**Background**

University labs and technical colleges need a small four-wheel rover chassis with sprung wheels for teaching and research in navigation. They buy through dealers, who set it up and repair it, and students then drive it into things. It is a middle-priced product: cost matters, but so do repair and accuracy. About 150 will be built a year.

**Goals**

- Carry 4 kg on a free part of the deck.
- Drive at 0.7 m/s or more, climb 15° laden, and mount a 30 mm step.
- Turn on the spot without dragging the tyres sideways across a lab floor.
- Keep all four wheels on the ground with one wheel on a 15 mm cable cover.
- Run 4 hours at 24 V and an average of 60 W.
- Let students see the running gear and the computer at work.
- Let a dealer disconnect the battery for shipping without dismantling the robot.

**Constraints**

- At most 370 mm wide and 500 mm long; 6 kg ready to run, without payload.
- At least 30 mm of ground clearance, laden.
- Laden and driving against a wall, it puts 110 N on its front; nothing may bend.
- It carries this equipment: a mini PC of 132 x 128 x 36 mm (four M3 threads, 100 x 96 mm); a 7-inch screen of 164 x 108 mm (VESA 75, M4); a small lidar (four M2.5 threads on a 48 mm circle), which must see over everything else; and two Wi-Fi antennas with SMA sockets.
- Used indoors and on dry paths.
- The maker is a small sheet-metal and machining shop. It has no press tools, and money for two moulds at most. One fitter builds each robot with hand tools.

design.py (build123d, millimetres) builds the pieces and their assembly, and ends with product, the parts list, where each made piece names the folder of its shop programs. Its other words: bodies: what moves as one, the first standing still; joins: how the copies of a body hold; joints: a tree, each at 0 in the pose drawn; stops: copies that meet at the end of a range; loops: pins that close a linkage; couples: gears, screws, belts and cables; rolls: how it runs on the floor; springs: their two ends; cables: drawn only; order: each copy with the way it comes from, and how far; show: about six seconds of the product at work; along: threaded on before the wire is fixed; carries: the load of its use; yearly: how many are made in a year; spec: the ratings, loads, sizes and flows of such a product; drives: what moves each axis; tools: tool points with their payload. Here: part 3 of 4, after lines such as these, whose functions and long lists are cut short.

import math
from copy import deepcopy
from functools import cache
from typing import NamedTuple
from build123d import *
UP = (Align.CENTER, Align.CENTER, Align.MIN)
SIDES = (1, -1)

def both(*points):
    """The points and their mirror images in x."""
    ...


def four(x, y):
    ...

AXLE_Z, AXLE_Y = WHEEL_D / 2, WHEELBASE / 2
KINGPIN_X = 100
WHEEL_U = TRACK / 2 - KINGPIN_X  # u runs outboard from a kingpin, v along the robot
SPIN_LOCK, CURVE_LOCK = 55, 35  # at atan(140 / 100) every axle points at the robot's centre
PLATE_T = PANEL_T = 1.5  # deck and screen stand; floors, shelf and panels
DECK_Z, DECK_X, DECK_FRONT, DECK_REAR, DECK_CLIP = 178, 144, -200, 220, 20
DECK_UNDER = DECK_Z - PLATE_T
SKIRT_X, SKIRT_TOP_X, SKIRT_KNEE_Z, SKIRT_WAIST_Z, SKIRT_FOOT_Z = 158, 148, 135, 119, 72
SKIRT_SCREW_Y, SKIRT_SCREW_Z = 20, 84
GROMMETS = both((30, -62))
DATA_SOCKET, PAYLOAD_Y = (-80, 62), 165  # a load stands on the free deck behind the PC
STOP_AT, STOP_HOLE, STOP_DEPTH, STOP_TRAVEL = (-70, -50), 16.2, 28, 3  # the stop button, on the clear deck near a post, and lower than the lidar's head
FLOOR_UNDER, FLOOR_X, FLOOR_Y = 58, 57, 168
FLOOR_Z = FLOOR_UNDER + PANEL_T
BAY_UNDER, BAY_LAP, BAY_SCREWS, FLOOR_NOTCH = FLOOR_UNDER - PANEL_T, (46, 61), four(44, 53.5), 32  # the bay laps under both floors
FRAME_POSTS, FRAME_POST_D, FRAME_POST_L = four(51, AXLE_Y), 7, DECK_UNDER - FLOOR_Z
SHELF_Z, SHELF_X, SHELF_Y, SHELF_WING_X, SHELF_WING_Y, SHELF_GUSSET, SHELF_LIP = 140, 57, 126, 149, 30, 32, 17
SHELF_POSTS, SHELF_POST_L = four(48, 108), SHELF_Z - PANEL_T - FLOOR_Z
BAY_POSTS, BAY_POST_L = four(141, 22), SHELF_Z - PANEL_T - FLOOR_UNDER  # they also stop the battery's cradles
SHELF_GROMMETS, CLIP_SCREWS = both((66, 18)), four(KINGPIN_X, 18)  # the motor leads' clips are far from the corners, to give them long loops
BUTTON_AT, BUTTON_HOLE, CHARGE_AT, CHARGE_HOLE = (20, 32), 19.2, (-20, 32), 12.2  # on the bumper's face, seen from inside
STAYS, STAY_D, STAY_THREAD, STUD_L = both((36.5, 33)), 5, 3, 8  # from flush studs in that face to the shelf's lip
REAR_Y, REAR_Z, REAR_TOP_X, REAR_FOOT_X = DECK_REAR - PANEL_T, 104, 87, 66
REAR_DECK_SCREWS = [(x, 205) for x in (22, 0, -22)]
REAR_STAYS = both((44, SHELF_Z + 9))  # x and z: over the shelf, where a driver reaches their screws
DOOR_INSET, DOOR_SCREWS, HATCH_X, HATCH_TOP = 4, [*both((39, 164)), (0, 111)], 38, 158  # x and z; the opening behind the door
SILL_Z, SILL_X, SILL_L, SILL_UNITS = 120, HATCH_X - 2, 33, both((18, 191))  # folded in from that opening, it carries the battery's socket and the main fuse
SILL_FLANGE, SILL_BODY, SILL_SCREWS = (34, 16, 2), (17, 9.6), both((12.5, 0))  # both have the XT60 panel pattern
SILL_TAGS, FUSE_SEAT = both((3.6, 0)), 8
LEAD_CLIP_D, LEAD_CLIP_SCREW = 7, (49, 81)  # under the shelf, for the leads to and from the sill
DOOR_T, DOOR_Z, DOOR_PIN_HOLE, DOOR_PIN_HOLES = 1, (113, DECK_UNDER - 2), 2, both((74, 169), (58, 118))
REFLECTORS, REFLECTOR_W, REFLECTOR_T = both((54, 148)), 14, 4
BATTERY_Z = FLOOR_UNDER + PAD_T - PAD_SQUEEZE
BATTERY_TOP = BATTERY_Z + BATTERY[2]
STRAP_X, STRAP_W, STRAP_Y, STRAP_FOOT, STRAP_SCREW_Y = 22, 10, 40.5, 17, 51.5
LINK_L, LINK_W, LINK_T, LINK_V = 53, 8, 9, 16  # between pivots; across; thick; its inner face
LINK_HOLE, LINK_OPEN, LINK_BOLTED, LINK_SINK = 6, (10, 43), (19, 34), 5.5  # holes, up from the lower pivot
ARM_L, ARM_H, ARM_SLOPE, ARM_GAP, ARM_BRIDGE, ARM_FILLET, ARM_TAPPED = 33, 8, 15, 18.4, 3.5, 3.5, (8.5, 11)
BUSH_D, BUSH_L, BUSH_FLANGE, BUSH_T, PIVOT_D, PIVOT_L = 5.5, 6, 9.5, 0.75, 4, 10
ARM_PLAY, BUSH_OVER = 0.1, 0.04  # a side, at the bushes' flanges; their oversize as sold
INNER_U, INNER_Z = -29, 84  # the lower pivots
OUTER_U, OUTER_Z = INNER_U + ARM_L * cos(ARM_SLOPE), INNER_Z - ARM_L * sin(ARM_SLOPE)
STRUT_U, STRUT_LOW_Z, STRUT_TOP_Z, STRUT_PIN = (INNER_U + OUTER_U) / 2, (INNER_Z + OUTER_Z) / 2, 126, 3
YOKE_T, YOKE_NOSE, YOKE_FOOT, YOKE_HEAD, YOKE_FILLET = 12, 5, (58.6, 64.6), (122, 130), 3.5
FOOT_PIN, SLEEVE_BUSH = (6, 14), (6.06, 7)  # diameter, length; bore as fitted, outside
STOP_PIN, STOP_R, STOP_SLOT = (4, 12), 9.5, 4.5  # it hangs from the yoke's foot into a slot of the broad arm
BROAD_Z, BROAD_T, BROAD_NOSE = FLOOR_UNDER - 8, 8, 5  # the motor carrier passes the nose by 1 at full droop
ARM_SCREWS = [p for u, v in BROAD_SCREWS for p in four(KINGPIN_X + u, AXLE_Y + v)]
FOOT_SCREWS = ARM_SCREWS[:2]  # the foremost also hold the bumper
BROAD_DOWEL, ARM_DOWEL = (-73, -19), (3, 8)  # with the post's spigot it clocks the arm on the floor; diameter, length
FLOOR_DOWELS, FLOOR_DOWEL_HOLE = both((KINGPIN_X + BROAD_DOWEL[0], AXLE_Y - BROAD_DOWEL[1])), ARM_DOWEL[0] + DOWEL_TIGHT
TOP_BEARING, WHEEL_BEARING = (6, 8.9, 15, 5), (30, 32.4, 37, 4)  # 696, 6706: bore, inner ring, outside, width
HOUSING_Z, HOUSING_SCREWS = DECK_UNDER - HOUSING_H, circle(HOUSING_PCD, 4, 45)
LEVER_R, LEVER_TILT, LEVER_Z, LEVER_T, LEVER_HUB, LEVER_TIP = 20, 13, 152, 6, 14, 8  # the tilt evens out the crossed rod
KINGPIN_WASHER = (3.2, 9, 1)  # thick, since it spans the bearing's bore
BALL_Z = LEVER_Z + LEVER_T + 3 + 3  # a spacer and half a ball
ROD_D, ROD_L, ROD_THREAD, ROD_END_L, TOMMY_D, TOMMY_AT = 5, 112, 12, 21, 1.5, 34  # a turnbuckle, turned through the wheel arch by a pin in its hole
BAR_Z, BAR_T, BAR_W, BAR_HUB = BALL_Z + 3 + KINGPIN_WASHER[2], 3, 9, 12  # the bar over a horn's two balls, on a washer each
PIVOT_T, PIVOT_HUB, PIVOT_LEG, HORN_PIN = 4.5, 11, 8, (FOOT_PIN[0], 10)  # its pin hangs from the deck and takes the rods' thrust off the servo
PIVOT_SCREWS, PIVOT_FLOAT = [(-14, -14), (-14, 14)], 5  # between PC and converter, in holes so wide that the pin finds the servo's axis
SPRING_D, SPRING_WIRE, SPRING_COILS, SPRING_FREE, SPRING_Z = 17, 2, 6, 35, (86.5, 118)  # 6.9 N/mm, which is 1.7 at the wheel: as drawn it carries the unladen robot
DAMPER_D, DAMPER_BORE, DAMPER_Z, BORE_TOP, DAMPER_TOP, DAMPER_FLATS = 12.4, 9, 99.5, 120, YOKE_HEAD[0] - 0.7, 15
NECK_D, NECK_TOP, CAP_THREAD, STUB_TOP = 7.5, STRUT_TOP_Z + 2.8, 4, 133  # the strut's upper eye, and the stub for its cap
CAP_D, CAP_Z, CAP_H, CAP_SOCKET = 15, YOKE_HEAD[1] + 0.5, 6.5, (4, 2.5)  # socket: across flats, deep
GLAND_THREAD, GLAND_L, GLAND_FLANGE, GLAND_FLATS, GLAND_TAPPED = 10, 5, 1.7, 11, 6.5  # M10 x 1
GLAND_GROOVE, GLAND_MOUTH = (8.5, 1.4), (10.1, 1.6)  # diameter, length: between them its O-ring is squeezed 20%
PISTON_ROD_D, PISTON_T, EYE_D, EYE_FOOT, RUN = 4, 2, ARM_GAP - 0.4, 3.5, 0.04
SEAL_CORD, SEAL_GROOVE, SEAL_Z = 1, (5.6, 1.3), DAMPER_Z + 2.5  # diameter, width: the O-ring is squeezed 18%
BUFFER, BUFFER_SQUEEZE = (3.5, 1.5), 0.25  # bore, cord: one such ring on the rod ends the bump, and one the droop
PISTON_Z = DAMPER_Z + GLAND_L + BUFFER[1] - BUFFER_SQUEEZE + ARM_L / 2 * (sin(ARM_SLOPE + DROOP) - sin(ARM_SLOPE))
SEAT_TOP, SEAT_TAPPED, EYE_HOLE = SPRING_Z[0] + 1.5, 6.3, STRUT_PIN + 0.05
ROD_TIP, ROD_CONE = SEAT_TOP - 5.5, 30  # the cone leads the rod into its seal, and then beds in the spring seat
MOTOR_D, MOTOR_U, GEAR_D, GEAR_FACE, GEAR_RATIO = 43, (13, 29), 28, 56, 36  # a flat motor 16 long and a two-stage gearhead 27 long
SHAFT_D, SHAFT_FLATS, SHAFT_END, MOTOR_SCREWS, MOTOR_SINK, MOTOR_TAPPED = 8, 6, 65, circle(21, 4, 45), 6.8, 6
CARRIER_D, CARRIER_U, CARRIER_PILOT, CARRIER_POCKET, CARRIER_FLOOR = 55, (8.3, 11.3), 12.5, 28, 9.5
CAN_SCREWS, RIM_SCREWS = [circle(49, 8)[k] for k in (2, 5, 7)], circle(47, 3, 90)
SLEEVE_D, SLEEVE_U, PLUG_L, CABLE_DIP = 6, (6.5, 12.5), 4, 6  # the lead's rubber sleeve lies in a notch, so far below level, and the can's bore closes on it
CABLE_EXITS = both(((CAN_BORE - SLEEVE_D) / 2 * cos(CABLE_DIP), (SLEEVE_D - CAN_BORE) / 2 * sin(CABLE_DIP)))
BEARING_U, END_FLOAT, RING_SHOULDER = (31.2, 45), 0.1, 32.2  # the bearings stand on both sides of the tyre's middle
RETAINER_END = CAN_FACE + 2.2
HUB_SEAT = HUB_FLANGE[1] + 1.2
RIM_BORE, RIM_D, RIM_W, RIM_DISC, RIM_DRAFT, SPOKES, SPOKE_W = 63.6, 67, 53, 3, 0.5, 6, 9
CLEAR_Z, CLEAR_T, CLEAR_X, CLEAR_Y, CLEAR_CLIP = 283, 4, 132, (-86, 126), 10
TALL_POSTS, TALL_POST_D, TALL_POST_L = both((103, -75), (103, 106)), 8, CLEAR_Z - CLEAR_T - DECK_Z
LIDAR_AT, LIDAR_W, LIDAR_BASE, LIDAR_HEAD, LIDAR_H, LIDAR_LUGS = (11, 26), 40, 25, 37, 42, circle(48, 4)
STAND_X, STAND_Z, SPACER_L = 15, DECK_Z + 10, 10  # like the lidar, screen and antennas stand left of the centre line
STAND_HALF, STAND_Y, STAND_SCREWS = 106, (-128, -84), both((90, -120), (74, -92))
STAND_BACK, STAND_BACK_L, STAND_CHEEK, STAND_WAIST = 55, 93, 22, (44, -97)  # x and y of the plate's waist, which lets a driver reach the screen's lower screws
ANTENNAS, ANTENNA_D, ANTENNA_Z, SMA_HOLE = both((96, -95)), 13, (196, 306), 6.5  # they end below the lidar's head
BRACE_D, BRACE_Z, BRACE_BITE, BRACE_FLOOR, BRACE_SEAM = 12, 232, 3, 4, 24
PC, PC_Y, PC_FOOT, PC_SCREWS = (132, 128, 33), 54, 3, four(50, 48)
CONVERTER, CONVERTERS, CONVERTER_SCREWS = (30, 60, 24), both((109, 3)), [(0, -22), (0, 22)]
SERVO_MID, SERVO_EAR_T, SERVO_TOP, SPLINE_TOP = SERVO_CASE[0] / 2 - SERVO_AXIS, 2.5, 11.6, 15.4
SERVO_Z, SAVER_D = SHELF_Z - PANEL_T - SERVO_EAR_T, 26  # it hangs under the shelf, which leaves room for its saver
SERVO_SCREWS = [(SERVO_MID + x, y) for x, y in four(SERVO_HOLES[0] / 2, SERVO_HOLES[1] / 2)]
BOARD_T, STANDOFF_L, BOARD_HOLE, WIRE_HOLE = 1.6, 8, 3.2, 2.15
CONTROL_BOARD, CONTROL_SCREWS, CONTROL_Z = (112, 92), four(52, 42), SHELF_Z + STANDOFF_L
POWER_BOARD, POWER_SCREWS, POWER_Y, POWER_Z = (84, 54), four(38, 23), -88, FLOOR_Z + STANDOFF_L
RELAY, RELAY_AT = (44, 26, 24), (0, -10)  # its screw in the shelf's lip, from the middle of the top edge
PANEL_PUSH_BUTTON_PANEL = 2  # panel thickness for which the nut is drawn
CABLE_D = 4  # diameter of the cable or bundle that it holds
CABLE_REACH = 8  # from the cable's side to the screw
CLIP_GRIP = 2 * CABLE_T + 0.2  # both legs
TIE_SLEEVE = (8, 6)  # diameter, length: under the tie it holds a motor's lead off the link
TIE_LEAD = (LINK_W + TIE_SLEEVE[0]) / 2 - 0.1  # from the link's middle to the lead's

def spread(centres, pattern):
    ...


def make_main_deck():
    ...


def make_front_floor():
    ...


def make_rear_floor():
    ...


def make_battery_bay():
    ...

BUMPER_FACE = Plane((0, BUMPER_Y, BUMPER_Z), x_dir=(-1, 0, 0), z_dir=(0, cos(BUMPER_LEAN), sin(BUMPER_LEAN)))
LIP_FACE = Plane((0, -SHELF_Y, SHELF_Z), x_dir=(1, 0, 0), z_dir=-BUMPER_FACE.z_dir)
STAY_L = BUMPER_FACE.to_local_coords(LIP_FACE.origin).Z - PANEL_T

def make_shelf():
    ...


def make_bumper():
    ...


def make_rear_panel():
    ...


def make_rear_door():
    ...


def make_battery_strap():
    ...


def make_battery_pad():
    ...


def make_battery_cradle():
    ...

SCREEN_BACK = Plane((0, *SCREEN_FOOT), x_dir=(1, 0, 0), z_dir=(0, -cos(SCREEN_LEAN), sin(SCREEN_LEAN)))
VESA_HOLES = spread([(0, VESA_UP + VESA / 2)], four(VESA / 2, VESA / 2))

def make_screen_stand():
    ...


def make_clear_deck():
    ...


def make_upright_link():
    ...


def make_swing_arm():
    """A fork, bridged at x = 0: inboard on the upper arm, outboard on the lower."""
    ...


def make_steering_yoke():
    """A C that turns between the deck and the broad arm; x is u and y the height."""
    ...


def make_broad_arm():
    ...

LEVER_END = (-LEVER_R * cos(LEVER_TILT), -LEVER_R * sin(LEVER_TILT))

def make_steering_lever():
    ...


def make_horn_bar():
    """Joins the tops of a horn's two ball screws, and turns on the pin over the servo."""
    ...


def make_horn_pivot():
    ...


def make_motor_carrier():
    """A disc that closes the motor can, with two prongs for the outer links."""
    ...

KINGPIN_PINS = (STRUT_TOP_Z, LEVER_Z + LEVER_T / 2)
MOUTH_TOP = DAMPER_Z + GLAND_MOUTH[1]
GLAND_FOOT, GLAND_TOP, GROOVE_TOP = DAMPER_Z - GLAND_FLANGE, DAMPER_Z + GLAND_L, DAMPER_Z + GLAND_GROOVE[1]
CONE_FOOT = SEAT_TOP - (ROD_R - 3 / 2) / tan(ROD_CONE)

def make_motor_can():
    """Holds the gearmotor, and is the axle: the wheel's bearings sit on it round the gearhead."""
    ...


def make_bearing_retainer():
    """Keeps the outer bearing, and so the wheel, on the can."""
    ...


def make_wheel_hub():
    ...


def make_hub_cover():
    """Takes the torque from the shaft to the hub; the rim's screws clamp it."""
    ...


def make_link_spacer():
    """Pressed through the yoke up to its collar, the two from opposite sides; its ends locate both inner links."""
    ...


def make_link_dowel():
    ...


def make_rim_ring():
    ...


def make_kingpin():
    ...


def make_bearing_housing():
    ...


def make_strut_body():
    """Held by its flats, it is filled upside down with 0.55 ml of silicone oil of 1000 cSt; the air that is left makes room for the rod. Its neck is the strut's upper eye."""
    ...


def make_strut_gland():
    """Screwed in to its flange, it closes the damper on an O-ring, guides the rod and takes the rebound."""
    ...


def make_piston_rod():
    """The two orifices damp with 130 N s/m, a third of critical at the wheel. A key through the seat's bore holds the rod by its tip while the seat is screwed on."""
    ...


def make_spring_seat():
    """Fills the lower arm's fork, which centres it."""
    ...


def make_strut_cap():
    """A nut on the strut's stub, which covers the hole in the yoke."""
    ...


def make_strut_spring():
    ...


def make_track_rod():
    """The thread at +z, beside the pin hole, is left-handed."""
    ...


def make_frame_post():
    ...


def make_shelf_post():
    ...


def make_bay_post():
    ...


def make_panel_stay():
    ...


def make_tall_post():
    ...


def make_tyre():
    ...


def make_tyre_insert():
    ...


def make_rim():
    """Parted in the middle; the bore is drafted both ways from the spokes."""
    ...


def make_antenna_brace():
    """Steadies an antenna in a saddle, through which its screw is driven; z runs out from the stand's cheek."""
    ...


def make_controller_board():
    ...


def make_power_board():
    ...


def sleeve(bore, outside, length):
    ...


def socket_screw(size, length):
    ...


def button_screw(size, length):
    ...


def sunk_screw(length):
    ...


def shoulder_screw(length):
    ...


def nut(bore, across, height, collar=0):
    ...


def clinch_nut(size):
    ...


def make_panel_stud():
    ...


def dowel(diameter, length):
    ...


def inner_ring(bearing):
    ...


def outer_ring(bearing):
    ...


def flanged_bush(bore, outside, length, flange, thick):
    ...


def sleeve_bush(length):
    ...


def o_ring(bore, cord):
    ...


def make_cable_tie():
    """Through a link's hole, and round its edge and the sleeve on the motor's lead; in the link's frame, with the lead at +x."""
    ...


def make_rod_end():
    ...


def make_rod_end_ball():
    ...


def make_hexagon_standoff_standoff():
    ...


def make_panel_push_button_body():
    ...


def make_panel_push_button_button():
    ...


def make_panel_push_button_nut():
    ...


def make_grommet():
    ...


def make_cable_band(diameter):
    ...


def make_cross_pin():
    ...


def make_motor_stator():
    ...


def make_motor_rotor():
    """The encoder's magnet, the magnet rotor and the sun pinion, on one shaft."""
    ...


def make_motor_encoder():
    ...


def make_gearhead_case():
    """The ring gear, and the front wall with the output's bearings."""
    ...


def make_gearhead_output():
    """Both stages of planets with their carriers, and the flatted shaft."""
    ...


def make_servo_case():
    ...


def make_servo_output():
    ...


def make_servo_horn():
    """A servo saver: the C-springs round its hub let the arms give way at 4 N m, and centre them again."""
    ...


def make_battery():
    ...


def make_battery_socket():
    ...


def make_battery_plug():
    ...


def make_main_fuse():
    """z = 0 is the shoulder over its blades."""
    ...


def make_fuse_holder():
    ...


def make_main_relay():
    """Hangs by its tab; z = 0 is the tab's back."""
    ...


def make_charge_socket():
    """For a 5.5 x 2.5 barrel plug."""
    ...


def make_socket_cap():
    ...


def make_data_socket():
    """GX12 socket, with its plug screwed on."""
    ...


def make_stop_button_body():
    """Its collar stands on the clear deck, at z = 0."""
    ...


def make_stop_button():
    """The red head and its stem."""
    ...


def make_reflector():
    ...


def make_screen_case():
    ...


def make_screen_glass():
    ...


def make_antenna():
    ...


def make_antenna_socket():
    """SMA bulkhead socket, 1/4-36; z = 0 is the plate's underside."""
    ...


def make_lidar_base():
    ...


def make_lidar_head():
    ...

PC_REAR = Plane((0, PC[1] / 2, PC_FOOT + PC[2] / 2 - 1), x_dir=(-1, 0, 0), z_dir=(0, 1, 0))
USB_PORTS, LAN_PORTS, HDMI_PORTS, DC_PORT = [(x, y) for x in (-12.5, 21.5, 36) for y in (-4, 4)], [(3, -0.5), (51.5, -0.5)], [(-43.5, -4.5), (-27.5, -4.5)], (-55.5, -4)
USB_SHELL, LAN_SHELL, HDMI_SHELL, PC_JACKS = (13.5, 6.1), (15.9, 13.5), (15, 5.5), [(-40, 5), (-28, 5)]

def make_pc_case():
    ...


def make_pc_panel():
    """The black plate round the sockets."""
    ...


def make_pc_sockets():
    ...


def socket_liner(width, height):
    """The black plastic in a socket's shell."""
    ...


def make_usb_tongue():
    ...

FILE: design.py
def make_converter():
    width, length, high = CONVERTER
    with BuildPart() as case:
        Box(width, length - 4, high, align=UP)
        chamfer(case.edges().filter_by(Axis.Y).group_by(Axis.Z)[-1], 2)
        with Locations(*((side * width / 2, 0, 4 + 3.2 * k) for side in SIDES for k in range(6))):
            Box(4, length, 1.5, mode=Mode.SUBTRACT)  # between the fins
        with Locations((0, 0, high)):
            with GridLocations(4.5, 0, 5, 1):
                Box(1, length, 1, mode=Mode.SUBTRACT)  # flutes
        with Locations((0, length / 2 - 1)):
            Box(width, 2, high - 1, align=UP)
        with Locations(*((0, length / 2, 6 + 3.2 * k) for k in range(5))):
            Box(width - 8, 2, 1.4, mode=Mode.SUBTRACT)
        with Locations(*CONVERTER_SCREWS):
            Cylinder(3 / 2, 6, align=UP, mode=Mode.SUBTRACT)
    return case.part

def make_converter_cap():
    width, length, high = CONVERTER
    with BuildPart() as cap:
        with Locations((0, 1 - length / 2)):
            Box(width, 2, high - 0.5, align=UP)
        chamfer(cap.edges().filter_by(Axis.Y).group_by(Axis.Z)[-1], 2)
        with Locations(*((x, -length / 2, z) for x, z in both((width / 2 - 3.5, 4), (width / 2 - 3.5, high - 5)))):
            Cylinder(1.6, 1.6, rotation=(90, 0, 0), mode=Mode.SUBTRACT)  # its screws
    return cap.part


# ---- Places
def at(points, z, under=False):
    """Upright places at one height; under turns them over."""
    return [Location((x, y, z), (180 * under, 0, 0)) for x, y in points]


def along_v(u, v, z):
    """A place in a corner whose z points away from the corner's middle, and whose y is up."""
    return Location(Plane((u, v, z), x_dir=(-math.copysign(1, v), 0, 0), z_dir=(0, v, 0)))


CORNER_NAMES = ("front left", "front right", "rear left", "rear right")
CORNERS = [Location((x, y, 0), (0, 0, 90 - math.copysign(90, x))) for x, y in four(KINGPIN_X, AXLE_Y)]
AXLES = [c * Location(Plane((0, 0, AXLE_Z), x_dir=(0, 1, 0), z_dir=(1, 0, 0))) for c in CORNERS]
WHEELS = [a * Pos(Z=WHEEL_U) for a in AXLES]
STRUTS = [c * Pos(STRUT_U, 0) for c in CORNERS]
INNER_LINKS, OUTER_LINKS = ([c * along_v(u, s * LINK_V, z) for c in CORNERS for s in SIDES] for u, z in ((INNER_U, INNER_Z), (OUTER_U, OUTER_Z)))
PIVOTS = [link * Pos(Y=y) for link in INNER_LINKS + OUTER_LINKS for y in (0, LINK_L)]
MIDDLES = (0, 1, 1, 0)  # which of a corner's two sides, +v or -v, faces the robot's middle
BROAD_ARMS = [c * Location((0, 0, BROAD_Z + BROAD_T * m), (180 * m, 0, 0)) for c, m in zip(CORNERS, MIDDLES)]
SLEEVES, PLUGS = ([a * Pos(*CABLE_EXITS[m ^ other], u) for a, m in zip(AXLES, MIDDLES)] for other, u in enumerate((SLEEVE_U[0], SLEEVE_U[1] - PLUG_L)))
TIES = [OUTER_LINKS[2 * k + m] * Location((0, LINK_OPEN[1], 0), (0, 0, 180 * m)) for k, m in enumerate(MIDDLES)]
SERVOS = [Location((side * KINGPIN_X, 0, SERVO_Z), (0, 0, 90 - side * 90)) for side in SIDES]
HORNS = [servo * Rot(Z=side * LEVER_TILT) for servo, side in zip(SERVOS, SIDES)]


def rod_line(k):
    """The balls of corner k's track rod: on the horn, and on the lever. The rear rods cross over."""
    x, y = four(KINGPIN_X, AXLE_Y)[k]
    arm = Vector(math.copysign(1, x) * LEVER_END[0], LEVER_END[1])
    return Vector(x, 0, BALL_Z) + arm * (1 if y < 0 else -1), Vector(x, y, BALL_Z) + arm


def facing(origin, way):
    return Location(Plane(origin, x_dir=Vector(0, 0, 1).cross(way), z_dir=way))


RODS = [rod_line(k) for k in range(4)]
BALLS = [facing(p, p - q) for a, b in RODS for p, q in ((a, b), (b, a))]
BALL_POINTS = [(p.X, p.Y) for rod in RODS for p in rod]
STAND = Pos(STAND_X, 0)
SCREEN_PLACE = STAND * Location(SCREEN_BACK)
BRACES = [STAND * facing((side * STAND_BACK, ANTENNAS[0][1], BRACE_Z), Vector(side, 0, 0)) for side in SIDES]
BUTTON, CHARGE = (Location(BUMPER_FACE) * Pos(*p) * Rot(Y=180) for p in (BUTTON_AT, CHARGE_AT))
DOOR = Location(Plane((0, REAR_Y, 0), x_dir=(-1, 0, 0), z_dir=(0, 1, 0)))
SKIRT_SCREWS = [facing((x, y, SKIRT_SCREW_Z), Vector(x, 0, 0)) for x, y in four(SKIRT_X, SKIRT_SCREW_Y)]
RELAY_PLACE = Location(LIP_FACE) * Pos(*RELAY_AT)
STUDS = [Location(BUMPER_FACE) * Pos(*p) for p in STAYS] + [facing((-x, REAR_Y, z), Vector(0, -1, 0)) for x, z in REAR_STAYS]
CLIPS = [Location((x, y, SHELF_Z), (0, 0, math.copysign(90, -y))) * Pos(X=-CABLE_D / 2 - CABLE_REACH) for x, y in CLIP_SCREWS]
LEAD_CLIP = Location((*LEAD_CLIP_SCREW, SHELF_Z - PANEL_T), (180, 0, 0)) * Pos(X=-LEAD_CLIP_D / 2 - CABLE_REACH)
SOCKET_PLACE, FUSE_PLACE = at(SILL_UNITS, SILL_Z)
PC_PLACE = Pos(0, PC_Y, DECK_Z)
BOARD_FEET = at(CONTROL_SCREWS, SHELF_Z) + at(spread([(0, POWER_Y)], POWER_SCREWS), FLOOR_Z)

if __name__ == "__main__":
    def many(piece, places):
        return [place * piece for place in places]

    def each(frames, places):
        return [frame * place for frame in frames for place in places]

    link, arm, flip = make_upright_link(), make_swing_arm(), Rot(X=180)
    assembly = Compound(children=[
        Location() * make_battery_bay(),  # Battery bay-1
        Rot(Z=180) * make_front_floor(),  # Front floor-1
        Location() * make_rear_floor(),  # Rear floor-1
        *many(button_screw(4, 6), at(BAY_SCREWS, BAY_UNDER, True)),  # Bay screw
        Location() * make_main_deck(),  # Main deck-1
        Location() * make_shelf(),  # Shelf-1
        Location() * make_bumper(),  # Bumper-1
        *many(make_panel_stud(), STUDS),  # Panel stud
        *many(make_panel_stay(), each(STUDS, [Pos(Z=PANEL_T)])),  # Panel stay
        *many(button_screw(3, 6), each(STUDS, [Pos(Z=STAY_L + 2 * PANEL_T)])),  # Stay screw
        Location() * make_rear_panel(),  # Rear panel-1
        DOOR * make_rear_door(),  # Rear door-1
        SOCKET_PLACE * make_battery_socket(),  # Battery socket-1
        SOCKET_PLACE * Pos(Z=SILL_FLANGE[2]) * make_battery_plug(),  # Battery plug-1
        FUSE_PLACE * make_fuse_holder(),  # Fuse holder-1
        FUSE_PLACE * Pos(Z=FUSE_SEAT) * make_main_fuse(),  # Main fuse-1
        *many(button_screw(3, 8), at(spread(SILL_UNITS, SILL_SCREWS), SILL_Z + SILL_FLANGE[2])),  # Sill screw
        *many(nut(3, 5.5, 2.4, 1.6), at(spread(SILL_UNITS, SILL_SCREWS), SILL_Z - PANEL_T, True)),  # Sill nut
        *many(make_reflector(), each([DOOR], at(REFLECTORS, DOOR_T))),  # Reflector
        *many(button_screw(3, 6), each([DOOR], at(DOOR_SCREWS[:2], DOOR_T))),  # Door screw
        DOOR * Pos(*DOOR_SCREWS[2], DOOR_T) * button_screw(3, 6),  # Door foot screw-1
        *many(clinch_nut(3), each([DOOR], at(DOOR_SCREWS, -PANEL_T, True)) + at(four(STRAP_X, STRAP_SCREW_Y), BAY_UNDER, True) + each(BRACES, [Pos(Z=-PLATE_T) * flip])),  # Clinch nut M3
        *many(clinch_nut(4), at(REAR_DECK_SCREWS, DECK_UNDER - PANEL_T, True) + each(SKIRT_SCREWS, [Pos(Z=-PLATE_T - PANEL_T) * flip]) + at(BAY_SCREWS, FLOOR_Z)),  # Clinch nut M4
        *many(make_frame_post(), at(FRAME_POSTS, FLOOR_Z)),  # Frame post
        *many(make_shelf_post(), at(SHELF_POSTS, FLOOR_Z)),  # Shelf post
        *many(make_bay_post(), at(BAY_POSTS, FLOOR_UNDER)),  # Bay post
        *many(button_screw(4, 8), at(SHELF_POSTS, FLOOR_UNDER, True) + at(BAY_POSTS, BAY_UNDER, True) + at(SHELF_POSTS + BAY_POSTS, SHELF_Z)),  # Shelf screw
        *many(button_screw(4, 8), at(FRAME_POSTS + REAR_DECK_SCREWS, DECK_Z) + SKIRT_SCREWS),  # Deck screw
        *many(make_broad_arm(), BROAD_ARMS),  # Broad arm
        *many(dowel(*ARM_DOWEL), at([(x, end * y) for end in (-1, 1) for x, y in FLOOR_DOWELS], FLOOR_Z - 0.1, True)),  # Arm dowel
        *many(button_screw(4, 16), at(FRAME_POSTS, BROAD_Z, True)),  # Post screw
        *many(button_screw(4, 8), at(ARM_SCREWS[2:], FLOOR_Z)),  # Arm screw
        *many(button_screw(4, 10), at(FOOT_SCREWS, FLOOR_Z + PANEL_T)),  # Panel screw
        *many(make_battery_pad(), [Pos(Z=FLOOR_UNDER), Pos(Z=BATTERY_TOP)]),  # Battery pad
        *many(make_battery_cradle(), [Location((0, 0, FLOOR_UNDER), (0, 0, turn)) for turn in (0, 180)]),  # Battery cradle
        Pos(Z=BATTERY_Z) * make_battery(),  # Battery-1
        *many(make_battery_strap(), at(both((STRAP_X, 0)), FLOOR_UNDER)),  # Battery strap
        *many(button_screw(3, 6), at(four(STRAP_X, STRAP_SCREW_Y), FLOOR_UNDER + PANEL_T)),  # Strap screw
        Pos(Z=CONTROL_Z) * make_controller_board(),  # Controller board-1
        Pos(0, POWER_Y, POWER_Z) * make_power_board(),  # Power board-1
        *many(make_hexagon_standoff_standoff(), BOARD_FEET),  # Standoff
        *many(button_screw(3, 5), each(BOARD_FEET, [Pos(Z=-PANEL_T) * flip])),  # Standoff screw
        *many(button_screw(3, 5), each(BOARD_FEET, [Pos(Z=STANDOFF_L + BOARD_T)])),  # Board screw
        RELAY_PLACE * make_main_relay(),  # Main relay-1
        RELAY_PLACE * Pos(Z=2) * button_screw(4, 10),  # Relay screw-1
        *many(nut(4, 7, 3.2, 1.8), each(SERVOS, at(SERVO_SCREWS, 0, True)) + [RELAY_PLACE * Pos(Z=-PANEL_T) * flip] + at(CLIP_SCREWS, SHELF_Z - PANEL_T, True) + at([LEAD_CLIP_SCREW], SHELF_Z)),  # Lock nut
        *many(make_cable_band(CABLE_D), CLIPS),  # Cable clip
        LEAD_CLIP * make_cable_band(LEAD_CLIP_D),  # Lead clip-1
        *many(button_screw(4, 10), at(CLIP_SCREWS, SHELF_Z + CLIP_GRIP) + at([LEAD_CLIP_SCREW], SHELF_Z - PANEL_T - CLIP_GRIP, True)),  # Clip screw
        BUTTON * make_panel_push_button_body(),  # Power button body-1
        BUTTON * make_panel_push_button_button(),  # Power button-1
        BUTTON * Pos(Z=PANEL_PUSH_BUTTON_PANEL - PANEL_T) * make_panel_push_button_nut(),  # Button nut-1
        CHARGE * make_charge_socket(),  # Charge socket-1
        CHARGE * Pos(Z=-PANEL_T) * flip * nut(12, 14, 4.3),  # Charge socket nut-1
        CHARGE * make_socket_cap(),  # Socket cap-1
        # steering
        *many(make_grommet(), at(SHELF_GROMMETS, SHELF_Z)),  # Shelf grommet
        *many(make_servo_case(), SERVOS),  # Servo case
        *many(make_servo_output(), SERVOS),  # Servo output
        *many(make_servo_horn(), HORNS),  # Servo horn
        *many(button_screw(3, 10), at(both((KINGPIN_X, 0)), LEVER_Z + LEVER_T)),  # Horn screw
        *many(button_screw(4, 10), each(SERVOS, at(SERVO_SCREWS, SERVO_EAR_T + PANEL_T))),  # Servo screw
        *many(make_track_rod(), [facing((a + b) / 2, b - a) for a, b in RODS]),  # Track rod
        *many(make_rod_end(), BALLS[::2]),  # Rod end
        *many(make_rod_end_ball(), BALLS[::2]),  # Rod end ball
        *many(nut(3, 5.5, 1.5), each(BALLS[::2], [Pos(Z=-ROD_END_L) * flip])),  # Jam nut
        *many(make_rod_end(), BALLS[1::2]),  # Left-hand rod end
        *many(make_rod_end_ball(), BALLS[1::2]),  # Left-hand rod end ball
        *many(nut(3, 5.5, 1.5), each(BALLS[1::2], [Pos(Z=-ROD_END_L) * flip])),  # Left-hand jam nut
        *many(sleeve(3.2, 6, 3), at(BALL_POINTS, LEVER_Z + LEVER_T)),  # Ball spacer
        *many(button_screw(3, 14), at(BALL_POINTS[1::2], BALL_Z + 3)),  # Ball screw
        *many(sleeve(*KINGPIN_WASHER), at(BALL_POINTS[::2], BALL_Z + 3)),  # Bar washer
        *many(make_horn_bar(), each(HORNS, [Pos(Z=BAR_Z - SERVO_Z)])),  # Horn bar
        *many(sleeve_bush(BAR_T), each(HORNS, [Pos(Z=BAR_Z - SERVO_Z)])),  # Horn bush
        *many(sunk_screw(20), at(BALL_POINTS[::2], BAR_Z + BAR_T)),  # Bar screw
        *many(make_horn_pivot(), each(SERVOS, [Pos(Z=DECK_UNDER - PIVOT_T - SERVO_Z)])),  # Horn pivot
        *many(dowel(*HORN_PIN), at(both((KINGPIN_X, 0)), DECK_UNDER, True)),  # Horn pin
        *many(sleeve(3.2, 7, 0.5), each(SERVOS, at(PIVOT_SCREWS, DECK_Z - SERVO_Z))),  # Horn pivot washer
        *many(button_screw(3, 6), each(SERVOS, at(PIVOT_SCREWS, DECK_Z + 0.5 - SERVO_Z))),  # Horn pivot screw
        *many(make_steering_yoke(), each(CORNERS, [Rot(X=90)])),  # Steering yoke
        *many(make_kingpin(), CORNERS),  # Kingpin
        *many(make_steering_lever(), [c * Location((0, 0, KINGPIN_PINS[1]), (180 * (k % 2), 0, 0)) for k, c in enumerate(CORNERS)]),  # Steering lever
        *many(make_cross_pin(), each(CORNERS, [Location((0, -YOKE_T / 2, z), (90, 0, 90)) for z in KINGPIN_PINS])),  # Cross pin
        *many(make_bearing_housing(), each(CORNERS, [Pos(Z=HOUSING_Z)])),  # Bearing housing
        *many(inner_ring(TOP_BEARING), each(CORNERS, [Pos(Z=HOUSING_Z)])),  # Top bearing inner
        *many(outer_ring(TOP_BEARING), each(CORNERS, [Pos(Z=HOUSING_Z)])),  # Top bearing outer
        *many(sleeve(*KINGPIN_WASHER), each(CORNERS, [Pos(Z=HOUSING_Z + TOP_BEARING[3])])),  # Kingpin washer
        *many(button_screw(3, 6), each(CORNERS, [Pos(Z=HOUSING_Z + TOP_BEARING[3] + KINGPIN_WASHER[2])])),  # Kingpin screw
        *many(button_screw(3, 6), each(CORNERS, at(HOUSING_SCREWS, DECK_Z))),  # Housing screw
        *many(sleeve_bush(BROAD_T), each(CORNERS, [Pos(Z=BROAD_Z)])),  # Low bush
        *many(dowel(*FOOT_PIN), each(CORNERS, [Pos(Z=YOKE_FOOT[1]) * flip])),  # Foot pin
        *many(dowel(*STOP_PIN), each(CORNERS, [Pos(-STOP_R, 0, YOKE_FOOT[1]) * flip])),  # Stop pin
        # suspension
        *many(link, INNER_LINKS + OUTER_LINKS),  # Upright link
        *many(arm, each(CORNERS, [Location((OUTER_U, 0, OUTER_Z), (0, ARM_SLOPE + 180, 0))]) + each(CORNERS, [Location((INNER_U, 0, INNER_Z + LINK_L), (0, ARM_SLOPE, 0))])),  # Swing arm
        *many(flanged_bush(PIVOT_D + 0.04, BUSH_D, BUSH_L, BUSH_FLANGE, BUSH_T), each(PIVOTS, [flip])),  # Pivot bush
        *many(shoulder_screw(PIVOT_L), each(PIVOTS, [Pos(Z=-BUSH_T - ARM_PLAY)])),  # Pivot screw
        *many(make_link_spacer(), each(CORNERS, [Location((INNER_U, 0, INNER_Z + y), (-side * 90, 0, 0)) for y, side in zip(LINK_BOLTED, SIDES)])),  # Link spacer
        *many(make_link_dowel(), each(OUTER_LINKS, [Pos(Y=y) for y in LINK_BOLTED])),  # Link dowel
        *many(socket_screw(3, 8), each(INNER_LINKS, [Pos(0, y, LINK_T - LINK_SINK) for y in LINK_BOLTED])),  # Inner link screw
        *many(socket_screw(3, 12), each(OUTER_LINKS, [Pos(0, y, LINK_T - LINK_SINK) for y in LINK_BOLTED])),  # Outer link screw
        *many(make_strut_body(), STRUTS),  # Strut body
        *many(make_strut_gland(), STRUTS),  # Strut gland
        *many(o_ring(PISTON_ROD_D - 0.2, SEAL_CORD), each(STRUTS, [Pos(Z=SEAL_Z)])),  # Rod seal
        *many(o_ring(GLAND_GROOVE[0], SEAL_CORD), each(STRUTS, [Pos(Z=DAMPER_Z + GLAND_GROOVE[1] / 2)])),  # Gland seal
        *many(make_strut_cap(), STRUTS),  # Strut cap
        *many(make_piston_rod(), STRUTS),  # Piston rod
        *many(make_spring_seat(), STRUTS),  # Spring seat
        *many(make_strut_spring(), each(STRUTS, [Pos(Z=SPRING_Z[0])])),  # Strut spring
        *many(o_ring(*BUFFER), each(STRUTS, [Pos(Z=SEAT_TOP + BUFFER[1] / 2)])),  # Bump stop
        *many(o_ring(*BUFFER), each(STRUTS, [Pos(Z=PISTON_Z - BUFFER[1] / 2)])),  # Rebound buffer
        *many(dowel(STRUT_PIN, YOKE_T), each(STRUTS, [Location((0, YOKE_T / 2, STRUT_TOP_Z), (90, 0, 0))])),  # Strut top pin
        *many(dowel(STRUT_PIN, 30), each(STRUTS, [Location((0, 15, STRUT_LOW_Z), (90, 0, 0))])),  # Strut low pin
        # drives and wheels
        *many(make_motor_carrier(), AXLES),  # Motor carrier
        *many(make_motor_can(), AXLES),  # Motor can
        *many(button_screw(3, 8), each(AXLES, at(CAN_SCREWS, CARRIER_U[0], True))),  # Can screw
        *many(sleeve(CABLE_D, SLEEVE_D + 0.1, SLEEVE_U[1] - SLEEVE_U[0]), SLEEVES),  # Lead sleeve
        *many(dowel(SLEEVE_D + 0.1, PLUG_L), PLUGS),  # Blanking plug
        *many(make_cable_tie(), TIES),  # Cable tie
        *many(sleeve(CABLE_D, *TIE_SLEEVE), each(TIES, [Location((TIE_LEAD, TIE_SLEEVE[1] / 2, LINK_T / 2), (90, 0, 0))])),  # Tie sleeve
        *many(make_motor_stator(), AXLES),  # Motor stator
        *many(make_motor_rotor(), AXLES),  # Motor rotor
        *many(make_motor_encoder(), AXLES),  # Motor encoder
        *many(make_gearhead_case(), AXLES),  # Gearhead case
        *many(make_gearhead_output(), AXLES),  # Gearhead output
        *many(sunk_screw(8), each(AXLES, at(MOTOR_SCREWS, RETAINER_END))),  # Gearhead screw
        *many(inner_ring(WHEEL_BEARING), each(AXLES, [Pos(Z=u) for u in BEARING_U])),  # Wheel bearing inner
        *many(outer_ring(WHEEL_BEARING), each(AXLES, [Pos(Z=u) for u in BEARING_U])),  # Wheel bearing outer
        *many(make_wheel_hub(), AXLES),  # Wheel hub
        *many(make_bearing_retainer(), AXLES),  # Bearing retainer
        *many(make_hub_cover(), AXLES),  # Hub cover
        *many(make_rim(), WHEELS),  # Rim
        *many(button_screw(3, 8), each(AXLES, at(RIM_SCREWS, HUB_SEAT + RIM_DISC))),  # Rim screw
        *many(make_rim_ring(), each(WHEELS, [Pos(Z=RIM_W / 2), flip * Pos(Z=RIM_W / 2)])),  # Rim ring
        *many(make_tyre(), WHEELS),  # Tyre
        *many(make_tyre_insert(), WHEELS),  # Tyre insert
        # equipment
        *many(make_grommet(), at(GROMMETS, DECK_Z)),  # Grommet
        Pos(*DATA_SOCKET, DECK_Z) * make_data_socket(),  # Data socket-1
        Pos(*DATA_SOCKET, DECK_UNDER) * flip * nut(12, 14, 3),  # Data socket nut-1
        Pos(*STOP_AT, CLEAR_Z) * make_stop_button_body(),  # Stop button body-1
        Pos(*STOP_AT, CLEAR_Z) * make_stop_button(),  # Stop button-1
        Pos(*STOP_AT, CLEAR_Z - CLEAR_T) * flip * nut(16, 19, 3),  # Stop button nut-1
        PC_PLACE * make_pc_case(),  # PC case-1
        PC_PLACE * make_pc_panel(),  # PC panel-1
        PC_PLACE * make_pc_sockets(),  # PC sockets-1
        *many(make_usb_tongue(), each([PC_PLACE * Location(PC_REAR)], at(spread([(0, 1)], USB_PORTS), -4.5))),  # USB tongue
        *many(socket_liner(*LAN_SHELL), each([PC_PLACE * Location(PC_REAR)], at(LAN_PORTS, -4.5))),  # LAN liner
        *many(socket_liner(*HDMI_SHELL), each([PC_PLACE * Location(PC_REAR)], at(HDMI_PORTS, -4.5))),  # HDMI liner
        *many(make_converter(), at(CONVERTERS, DECK_Z)),  # Converter
        *many(make_converter_cap(), at(CONVERTERS, DECK_Z)),  # Converter cap
        *many(button_screw(3, 6), at(spread([(0, PC_Y)], PC_SCREWS) + spread(CONVERTERS, CONVERTER_SCREWS), DECK_UNDER, True)),  # Equipment screw
        *many(sleeve(4, 8, SPACER_L), each([STAND], at(STAND_SCREWS, DECK_Z))),  # Stand spacer
        *many(button_screw(4, 6), each([STAND], at(STAND_SCREWS, DECK_UNDER, True))),  # Spacer screw
        *many(socket_screw(4, 6), each([STAND], at(STAND_SCREWS, STAND_Z + PLATE_T))),  # Stand screw
        STAND * make_screen_stand(),  # Screen stand-1
        SCREEN_PLACE * make_screen_case(),  # Screen case-1
        SCREEN_PLACE * make_screen_glass(),  # Screen glass-1
        *many(button_screw(4, 6), each([SCREEN_PLACE], at(VESA_HOLES, -PLATE_T, True))),  # Screen screw
        *many(make_antenna_socket(), each([STAND], at(ANTENNAS, STAND_Z))),  # Antenna socket
        *many(nut(6.35, 8, ANTENNA_Z[0] - STAND_Z - PLATE_T), each([STAND], at(ANTENNAS, STAND_Z + PLATE_T))),  # Antenna nut
        *many(make_antenna(), each([STAND], at(ANTENNAS, ANTENNA_Z[0]))),  # Antenna
        *many(make_antenna_brace(), BRACES),  # Antenna brace
        *many(button_screw(3, 8), each(BRACES, [Pos(Z=BRACE_FLOOR)])),  # Brace screw
        *many(make_tall_post(), at(TALL_POSTS, DECK_Z)),  # Tall post
        *many(button_screw(4, 8), at(TALL_POSTS, DECK_UNDER, True)),  # Tall post screw
        Pos(Z=CLEAR_Z - CLEAR_T) * make_clear_deck(),  # Clear deck-1
        *many(sleeve(4.3, 9, 0.8), at(TALL_POSTS, CLEAR_Z)),  # Clear deck washer
        *many(socket_screw(4, 12), at(TALL_POSTS, CLEAR_Z + 0.8)),  # Clear deck screw
        Pos(*LIDAR_AT, CLEAR_Z) * make_lidar_base(),  # Lidar base-1
        Pos(*LIDAR_AT, CLEAR_Z) * make_lidar_head(),  # Lidar head-1
        *many(socket_screw(2.5, 8), at(spread([LIDAR_AT], LIDAR_LUGS), CLEAR_Z - CLEAR_T, True)),  # Lidar screw
    ])


# ---- The product
def n(piece, *numbers):
    return [f"{piece}-{k}" for k in numbers]


def upto(piece, last, first=1):
    return n(piece, *range(first, last + 1))


def of(k, *pieces, count=1, after=0):
    """Corner k's copies of these pieces, where each corner has count of them, numbered on from after."""
    return [name for piece in pieces for name in upto(piece, after + count * (k + 1), after + count * k + 1)]


def made(name, material, finish):
    return {name: {"folder": name.lower().replace(" ", "_"), "material": material, "finish": finish}}


def thread(male, size, pitch, start, end):
    return {"male": male, "d": size, "pitch": pitch, "from": list(start), "to": list(end)}

def holes(size, pitch, points, z0, z1):
    return [thread(False, size, pitch, (x, y, z0), (x, y, z1)) for x, y in points]


def unit(name, material, finish, grams, threads=None):
    return {"bought": name, "material": material, "finish": finish, "grams": grams, **({"threads": threads} if threads else {})}


def standard(name, *pieces, finish="stainless steel"):
    return {piece: {"bought": name, "finish": finish} for piece in pieces}


SHEET, BAR, STRONG, STAINLESS = "aluminium 5052-H32", "aluminium 6061-T6", "aluminium 7075-T6", "stainless steel 303"
BLACK, ANODISED, BRIGHT = "#1c1c1e paint", "#18181a anodised", "aluminium"
GEARMOTOR = "flat brushless motor 43 x 16, 24 V 20 W, with two-stage steel planetary gearbox 28 x 27, 36:1, shaft 8 with two flats, and magnetic encoder"
SERVO = "servo, standard size, 80 g, steel gears, digital, 270 deg, 12 V 10 W, 6 N m and 4 A stalled"
ROD_END_UNIT, LEFT_ROD_END = (f"female rod end M3, {hand}-hand, bore 3, 2.4 kN" for hand in ("right", "left"))
THIN_BEARING = "thin-section ball bearing 6706-2RS, 30 x 37 x 4, 0.95 kN static"
MINI_PC, MONITOR = "mini PC 12 V 25 W with Wi-Fi", "monitor 7 inch, HDMI, 12 V 4 W, VESA 75"
LIDAR, DC_DC = "scanning lidar 360 deg, 12 m, USB 5 V 1 W", "DC converter 24 V to 5-12 V, set, 8 A, finned case"
PUSH_BUTTON, DC_SOCKET = "panel push button 19 mm, latching, flush, 5 A", "DC barrel socket, panel 5.5 x 2.5, M12, 30 V 5 A, with rubber cap"
GX12, SMA = "GX12 aviation socket and plug, 4 pins, 5 A", "SMA bulkhead socket 1/4-36 on RG178 lead"
XT60_PAIR = "XT60 panel socket with its plug, 30 A"
STOP_BUTTON = "emergency stop button 16 mm, red head 29 mm, latching, turn to release, one break contact, 24 V 1 A"
SHOULDER_THREAD = [thread(True, 3, 0.5, (0, 0, -1.5), (0, 0, -7))]

pieces = {
    **made("Battery bay", SHEET, BRIGHT), **made("Front floor", SHEET, BRIGHT), **made("Rear floor", SHEET, BRIGHT),
    **made("Main deck", SHEET, BLACK), **made("Shelf", SHEET, BRIGHT), **made("Bumper", SHEET, BLACK),
    **made("Rear panel", SHEET, BLACK), **made("Rear door", SHEET, BLACK), **made("Battery strap", SHEET, BRIGHT), **made("Screen stand", SHEET, BLACK),
    **made("Battery pad", "foam", "black foam"), **made("Battery cradle", "foam", "black foam"), **made("Clear deck", "acrylic", "clear"),
    **made("Frame post", BAR, BRIGHT), **made("Shelf post", BAR, BRIGHT), **made("Bay post", BAR, BRIGHT), **made("Tall post", BAR, BRIGHT), **made("Panel stay", BAR, ANODISED),
    **made("Broad arm", BAR, BRIGHT), **made("Steering yoke", BAR, ANODISED), **made("Steering lever", BAR, BRIGHT),
    **made("Kingpin", STRONG, BRIGHT), **made("Track rod", STRONG, BRIGHT), **made("Bearing housing", BAR, BRIGHT), **made("Horn bar", BAR, BRIGHT), **made("Horn pivot", BAR, BRIGHT),
    **made("Upright link", BAR, BRIGHT), **made("Swing arm", BAR, BRIGHT), **made("Link spacer", BAR, BRIGHT), **made("Link dowel", BAR, BRIGHT),
    **made("Strut body", BAR, ANODISED), **made("Strut gland", "brass C360", "brass"), **made("Strut cap", BAR, BRIGHT),
    **made("Piston rod", STAINLESS, "stainless steel"), **made("Spring seat", BAR, BRIGHT), **made("Strut spring", "stainless steel 304", "stainless steel"),
    **made("Motor carrier", BAR, ANODISED), **made("Motor can", BAR, ANODISED), **made("Wheel hub", BAR, ANODISED), **made("Bearing retainer", BAR, BRIGHT), **made("Hub cover", STRONG, ANODISED),
    **made("Rim", "PA6-GF30", "black plastic"), **made("Rim ring", BAR, BRIGHT), **made("Tyre", "rubber NR", "black rubber"),
    **made("Antenna brace", "PA12", "black plastic"), **made("Controller board", "FR4", "green"), **made("Power board", "FR4", "green"),
    **standard("ISO7380 M3x5", "Standoff screw", "Board screw"),
    **standard("ISO7380 M3x6", "Strap screw", "Stay screw", "Equipment screw", "Door foot screw"), **standard("ISO7380 M3x6", "Door screw", "Kingpin screw", "Housing screw", "Horn pivot screw", finish="blackened steel"),
    **standard("ISO7380 M3x8", "Can screw", "Rim screw", "Brace screw", "Sill screw", finish="blackened steel"), **standard("ISO7380 M3x10", "Horn screw"), **standard("ISO7380 M3x14", "Ball screw"),
    **standard("ISO7380 M4x6", "Spacer screw", "Screen screw", "Bay screw", finish="blackened steel"),
    **standard("ISO7380 M4x8", "Arm screw", "Shelf screw", "Deck screw", "Tall post screw"),
    **standard("ISO7380 M4x10", "Clip screw", "Panel screw", "Relay screw", "Servo screw"), **standard("ISO7380 M4x16", "Post screw"),
    **standard("ISO4762 M2.5x8", "Lidar screw"), **standard("ISO4762 M3x12", "Outer link screw", finish="blackened steel"),
    **standard("ISO4762 M3x8", "Inner link screw", finish="blackened steel"), **standard("ISO4762 M4x6", "Stand screw"), **standard("ISO4762 M4x12", "Clear deck screw"),
    **standard("ISO10642 M3x8", "Gearhead screw"), **standard("ISO10642 M3x20", "Bar screw"),
    **standard("ORING 3.8x1", "Rod seal", finish="black rubber"), **standard("ORING 8.5x1", "Gland seal", finish="black rubber"),
    **standard("ISO10511 M4", "Lock nut"), **standard("ISO10511 M3", "Sill nut"), **standard("ISO4035 M3", "Jam nut"), **standard("CLINCH M3", "Clinch nut M3"), **standard("CLINCH M4", "Clinch nut M4"),
    **standard("ISO7089 M4", "Clear deck washer"), **standard("ISO7089 M3", "Horn pivot washer", finish="blackened steel"), **standard("ORING 3.5x1.5", "Bump stop", "Rebound buffer", finish="black rubber"),
    **standard("STUD M3x8", "Panel stud", finish=BLACK),  # pressed in flush, and coated with their panel
    **standard("BEARING 696", "Top bearing inner", "Top bearing outer"),
    "Wheel bearing inner": unit(THIN_BEARING, "bearing steel", "steel", 3), "Wheel bearing outer": unit(THIN_BEARING, "bearing steel", "steel", 4.5),
    "Cross pin": {**unit("slotted spring pin ISO 8752 2.5 x 12, heavy duty, 4.38 kN", "spring steel", "oiled spring steel", 0.274), "flexible": True},
    "Strut top pin": unit("hardened dowel pin 3 m6 x 12, steel, ISO 8734", "hardened steel, 60 HRC", "ground steel", 0.67),
    "Strut low pin": unit("hardened dowel pin 3 m6 x 30, steel, ISO 8734", "hardened steel, 60 HRC", "ground steel", 1.66),
    "Cable clip": {**unit("nylon P-clip 4 mm, 10 wide, M4, black", "pa6", "black plastic", 0.55), "flexible": True},
    "Lead clip": {**unit("nylon P-clip 7 mm, 10 wide, M4, black", "pa6", "black plastic", 0.7), "flexible": True},
    "Cable tie": {**unit("cable tie 2.5 x 100, nylon, 80 N", "pa66", "black plastic", 0.15), "flexible": True},
    "Tie sleeve": unit("rubber cable sleeve 4 x 8 x 6, slit", "rubber", "black rubber", 0.26),
    "Lead sleeve": unit("rubber cable sleeve 4 x 6 x 6, slit", "rubber", "black rubber", 0.12), "Blanking plug": unit("rubber blanking plug 6 x 4", "rubber", "black rubber", 0.13),
    **{washer: unit("heavy washer DIN 7349 M3, 3.2 x 9 x 1", "steel", "blackened steel", 0.44) for washer in ("Kingpin washer", "Bar washer")},
    "Pivot screw": unit("shoulder screw 4 x 10, M3, with locking patch", "stainless steel 304", "stainless steel", 2.1, SHOULDER_THREAD),
    "Foot pin": unit("hardened dowel pin 6 m6 x 14, steel, ISO 8734", "hardened steel, 60 HRC", "ground steel", 3.1),
    "Stop pin": unit("hardened dowel pin 4 m6 x 12, steel, ISO 8734", "hardened steel, 60 HRC", "ground steel", 1.2),
    "Horn pin": unit("hardened dowel pin 6 m6 x 10, steel, ISO 8734", "hardened steel, 60 HRC", "ground steel", 2.2),
    "Arm dowel": unit("hardened dowel pin 3 m6 x 8, steel, ISO 8734", "hardened steel, 60 HRC", "ground steel", 0.44),
    "Low bush": unit("plain sleeve bush 6 x 7 x 8, plastic", "filled pa6 with solid lubricant", "grey plastic", 0.12),
    "Horn bush": unit("plain sleeve bush 6 x 7 x 3, plastic", "filled pa6 with solid lubricant", "grey plastic", 0.04),
    "Pivot bush": unit("flanged plain bush 4 x 5.5 x 6, flange 9.5, plastic", "filled pa6 with solid lubricant", "grey plastic", 0.15),
    "Ball spacer": unit("aluminium round spacer M3 x 3, plain, outside 6", "aluminium", BRIGHT, 0.17),
    "Stand spacer": unit("aluminium round spacer M4 x 10, threaded, outside 8", "aluminium", BRIGHT, 1.1, holes(4, 0.7, [(0, 0)], 0, SPACER_L)),
    "Standoff": unit("hexagon standoff M3 x 8, female-female, 5.5 across flats, brass", "brass", "brass", 1.41, holes(3, 0.5, [(0, 0)], 0, 4) + holes(3, 0.5, [(0, 0)], STANDOFF_L, 4)),
    **{grommet: {**unit("rubber grommet for a 20 mm hole, 20 x 15, 1.5 mm panel", "rubber", "black rubber", 1.9), "flexible": True} for grommet in ("Grommet", "Shelf grommet")},
    "Rod end": unit(ROD_END_UNIT, "zinc steel", "zinc steel", 4.5, holes(3, 0.5, [(0, 0)], -ROD_END_L, 10 - ROD_END_L)),
    "Rod end ball": unit(ROD_END_UNIT, "bearing steel", "chrome", 1.5),
    "Left-hand rod end": unit(LEFT_ROD_END, "zinc steel", "zinc steel", 4.5, holes(3, 0.5, [(0, 0)], -ROD_END_L, 10 - ROD_END_L)),
    "Left-hand rod end ball": unit(LEFT_ROD_END, "bearing steel", "chrome", 1.5),
    "Left-hand jam nut": unit("thin nut M3, left-hand", "stainless steel 304", "stainless steel", 0.25, holes(3, 0.5, [(0, 0)], 0, 1.5)),
    "Tyre insert": unit("open-cell foam tyre insert 127 x 68 x 50", "foam", "grey foam", 12),
    "Motor stator": unit(GEARMOTOR, "steel and copper", "blackened steel", 48),
    "Motor rotor": unit(GEARMOTOR, "steel and magnets", "steel", 27),
    "Motor encoder": unit(GEARMOTOR, "FR4", "green plastic", 2),
    "Gearhead case": unit(GEARMOTOR, "steel", "steel", 42, holes(3, 0.5, MOTOR_SCREWS, GEAR_FACE, GEAR_FACE - MOTOR_TAPPED)),
    "Gearhead output": unit(GEARMOTOR, "steel", "steel", 42),
    "Servo case": unit(SERVO, "aluminium", "black plastic", 78.8),
    "Servo output": unit(SERVO, "steel", "steel", 1.2, holes(3, 0.5, [(0, 0)], SPLINE_TOP, SPLINE_TOP - 5)),
    "Servo horn": unit("servo saver, 25 teeth, 4 N m, with aluminium double arm", "aluminium and spring steel", BRIGHT, 18, holes(3, 0.5, both((LEVER_R, 0)), LEVER_Z + LEVER_T - SERVO_Z, LEVER_Z + LEVER_T - SERVO_Z - 4.5)),
    "Battery": unit("lithium-ion battery 24 V 10 Ah, 7S2P 21700, 25.2 V nominal, 252 Wh, with protection board and thermistor, XT60 lead", "cells in holders, glass board and shrink wrap", "#141416 plastic", 1020),
    "Battery socket": unit(XT60_PAIR, "pa6 and brass", "#e0b018 plastic", 5), "Battery plug": unit(XT60_PAIR, "pa6 and brass", "#e0b018 plastic", 3.5),
    "Fuse holder": unit("panel holder for a mini blade fuse, 32 V 30 A, two ears", "pa66 and brass", "black plastic", 5),
    "Main fuse": unit("mini blade fuse 15 A 32 V, ISO 8820-3", "pa66 and zinc", "#2a5fc0 plastic", 0.5),
    "Main relay": unit("power relay, coil 24 V 1.6 W, contact 30 A, with mounting tab", "PBT", "#2c2f52 plastic", 35),
    "Power button body": unit(PUSH_BUTTON, "stainless steel 304", "stainless steel", 21.6, [thread(True, 19, 1, (0, 0, 0), (0, 0, -16))]),
    "Power button": unit(PUSH_BUTTON, "stainless steel 304", "stainless steel", 3.6),
    "Button nut": unit(PUSH_BUTTON, "nickel brass", "nickel", 4.2, holes(19, 1, [(0, 0)], -2, -5)),
    "Charge socket": unit(DC_SOCKET, "pa6, glass-filled", "black plastic", 2.6, [thread(True, 12, 1, (0, 0, 0), (0, 0, -14))]),
    "Charge socket nut": unit(DC_SOCKET, "nickel brass", "nickel", 2.1, holes(12, 1, [(0, 0)], 0, 4.3)),
    "Socket cap": unit(DC_SOCKET, "rubber", "black rubber", 1.4),
    "Data socket": unit(GX12, "zinc", "nickel", 14, [thread(True, 12, 1, (0, 0, 0), (0, 0, -8))]),
    "Data socket nut": unit(GX12, "nickel brass", "nickel", 1.5, holes(12, 1, [(0, 0)], 0, 3)),
    "Stop button body": unit(STOP_BUTTON, "pa66 and brass", "black plastic", 12, [thread(True, 16, 1, (0, 0, 0), (0, 0, -12))]),
    "Stop button": unit(STOP_BUTTON, "pa66", "#b01810 plastic", 8),
    "Stop button nut": unit(STOP_BUTTON, "pa66", "black plastic", 0.5, holes(16, 1, [(0, 0)], 0, 3)),
    "Reflector": unit("self-adhesive red reflector 14 x 14", "acrylic", "#a01812 plastic", 0.9),
    "PC case": unit(MINI_PC, "steel", "#19191b paint", 470, holes(3, 0.5, PC_SCREWS, 0, 6)),
    "PC panel": unit(MINI_PC, "ABS", "black plastic", 6), "PC sockets": unit(MINI_PC, "steel", "nickel", 18), "USB tongue": unit(MINI_PC, "PBT", "#1668c0 plastic", 0.1),
    "LAN liner": unit(MINI_PC, "PBT", "black plastic", 0.4), "HDMI liner": unit(MINI_PC, "PBT", "black plastic", 0.2),
    "Converter": unit(DC_DC, "aluminium", BRIGHT, 62, holes(3, 0.5, CONVERTER_SCREWS, 0, 6)), "Converter cap": unit(DC_DC, "ABS", "black plastic", 2),
    "Screen case": unit(MONITOR, "ABS", "#141416 plastic", 215, holes(4, 0.7, VESA_HOLES, 0, 6)), "Screen glass": unit(MONITOR, "glass", "#44454a plastic", 35),
    "Antenna": unit("Wi-Fi antenna 2.4 and 5 GHz, 3 dBi, 110 long, SMA", "ABS", "black plastic", 12, holes(6.35, 0.706, [(0, 0)], 0, 5)),
    "Antenna socket": unit(SMA, "brass", "gold", 3, [thread(True, 6.35, 0.706, (0, 0, 0), (0, 0, ANTENNA_Z[0] + 4.5 - STAND_Z))]),
    "Antenna nut": unit(SMA, "brass", "gold", 1, holes(6.35, 0.706, [(0, 0)], 0, ANTENNA_Z[0] - STAND_Z - PLATE_T)),
    "Lidar base": unit(LIDAR, "PC", "#101012 plastic", 35, holes(2.5, 0.45, LIDAR_LUGS, 0, 6)), "Lidar head": unit(LIDAR, "PC", "#08090c plastic", 15),
}
pieces["Strut body"]["threads"] = [*holes(GLAND_THREAD, 1, [(0, 0)], MOUTH_TOP, DAMPER_Z + GLAND_TAPPED), thread(True, CAP_THREAD, 0.7, (0, 0, NECK_TOP + 1.2), (0, 0, STUB_TOP))]
pieces["Strut gland"]["threads"] = [thread(True, GLAND_THREAD, 1, (0, 0, GROOVE_TOP), (0, 0, GLAND_TOP))]
pieces["Strut cap"]["threads"] = holes(CAP_THREAD, 0.7, [(0, 0)], NECK_TOP, CAP_Z + CAP_H - CAP_SOCKET[1])
pieces["Piston rod"]["threads"] = [thread(True, 3, 0.5, (0, 0, CONE_FOOT - 1.2), (0, 0, ROD_TIP))]
pieces["Spring seat"]["threads"] = holes(3, 0.5, [(0, 0)], CONE_FOOT, SEAT_TOP - SEAT_TAPPED)

X, Y, Z = Vector(1, 0, 0), Vector(0, 1, 0), Vector(0, 0, 1)
bodies, joins, joints, loops, couples, stops, springs, drives, order = {"body": n("Battery bay", 1)}, [], [], [], [], [], [], [], []


def point(frame, *p):
    return [round(c, 3) for c in (frame * Pos(*p)).position]


def hinge(name, on, moves, where, axis, **more):
    joints.append({"name": name, "type": "hinge", "on": on, "moves": moves, "at": list(where), "axis": list(axis), **more})


def put(copies, way, travel):
    return {"put": copies, "from": list(way), "travel": travel}


def first(copies):
    return {"put": copies}


def group(name, *steps):
    return {"group": name, "steps": list(steps)}


def sides(copies, way, travel):
    """Copies that come from both sides: the first half of them from that way, the rest from the other."""
    half = len(copies) // 2
    return put(copies[:half], way, travel), put(copies[half:], -way, travel)


def join(how, a, b):
    joins.extend([p, q, how] for p, q in zip(a, b * len(a) if len(b) == 1 else b))


for s, (side, name) in enumerate(zip(SIDES, ("left", "right"))):
    bodies[f"{name} horn"] = (of(s, "Servo output", "Servo horn", "Horn screw", "Horn bar", "Horn bush")
                              + [copy for k in (s, s + 2) for copy in of(k, "Rod end ball", "Bar washer", "Bar screw") + n("Ball spacer", 2 * k + 1)])
    join("press", of(s, "Horn bush", "Horn pin"), of(s, "Horn bar", "Horn pivot"))
    order += [group(f"{name} horn bar", first(of(s, "Horn bar")), put(of(s, "Horn bush"), Z, 6)), group(f"{name} horn pivot", first(of(s, "Horn pivot")), put(of(s, "Horn pin"), Z, 12))]
    hinge(f"{name} steering", "body", f"{name} horn", (side * KINGPIN_X, 0, LEVER_Z), Z, range=sorted((-side * SPIN_LOCK, side * CURVE_LOCK)))
    drives.append({"joint": f"{name} steering", "by": of(s, "Servo case", "Servo output"), "rated": 2, "peak": 4, "speed": 240})  # the saver limits the peak
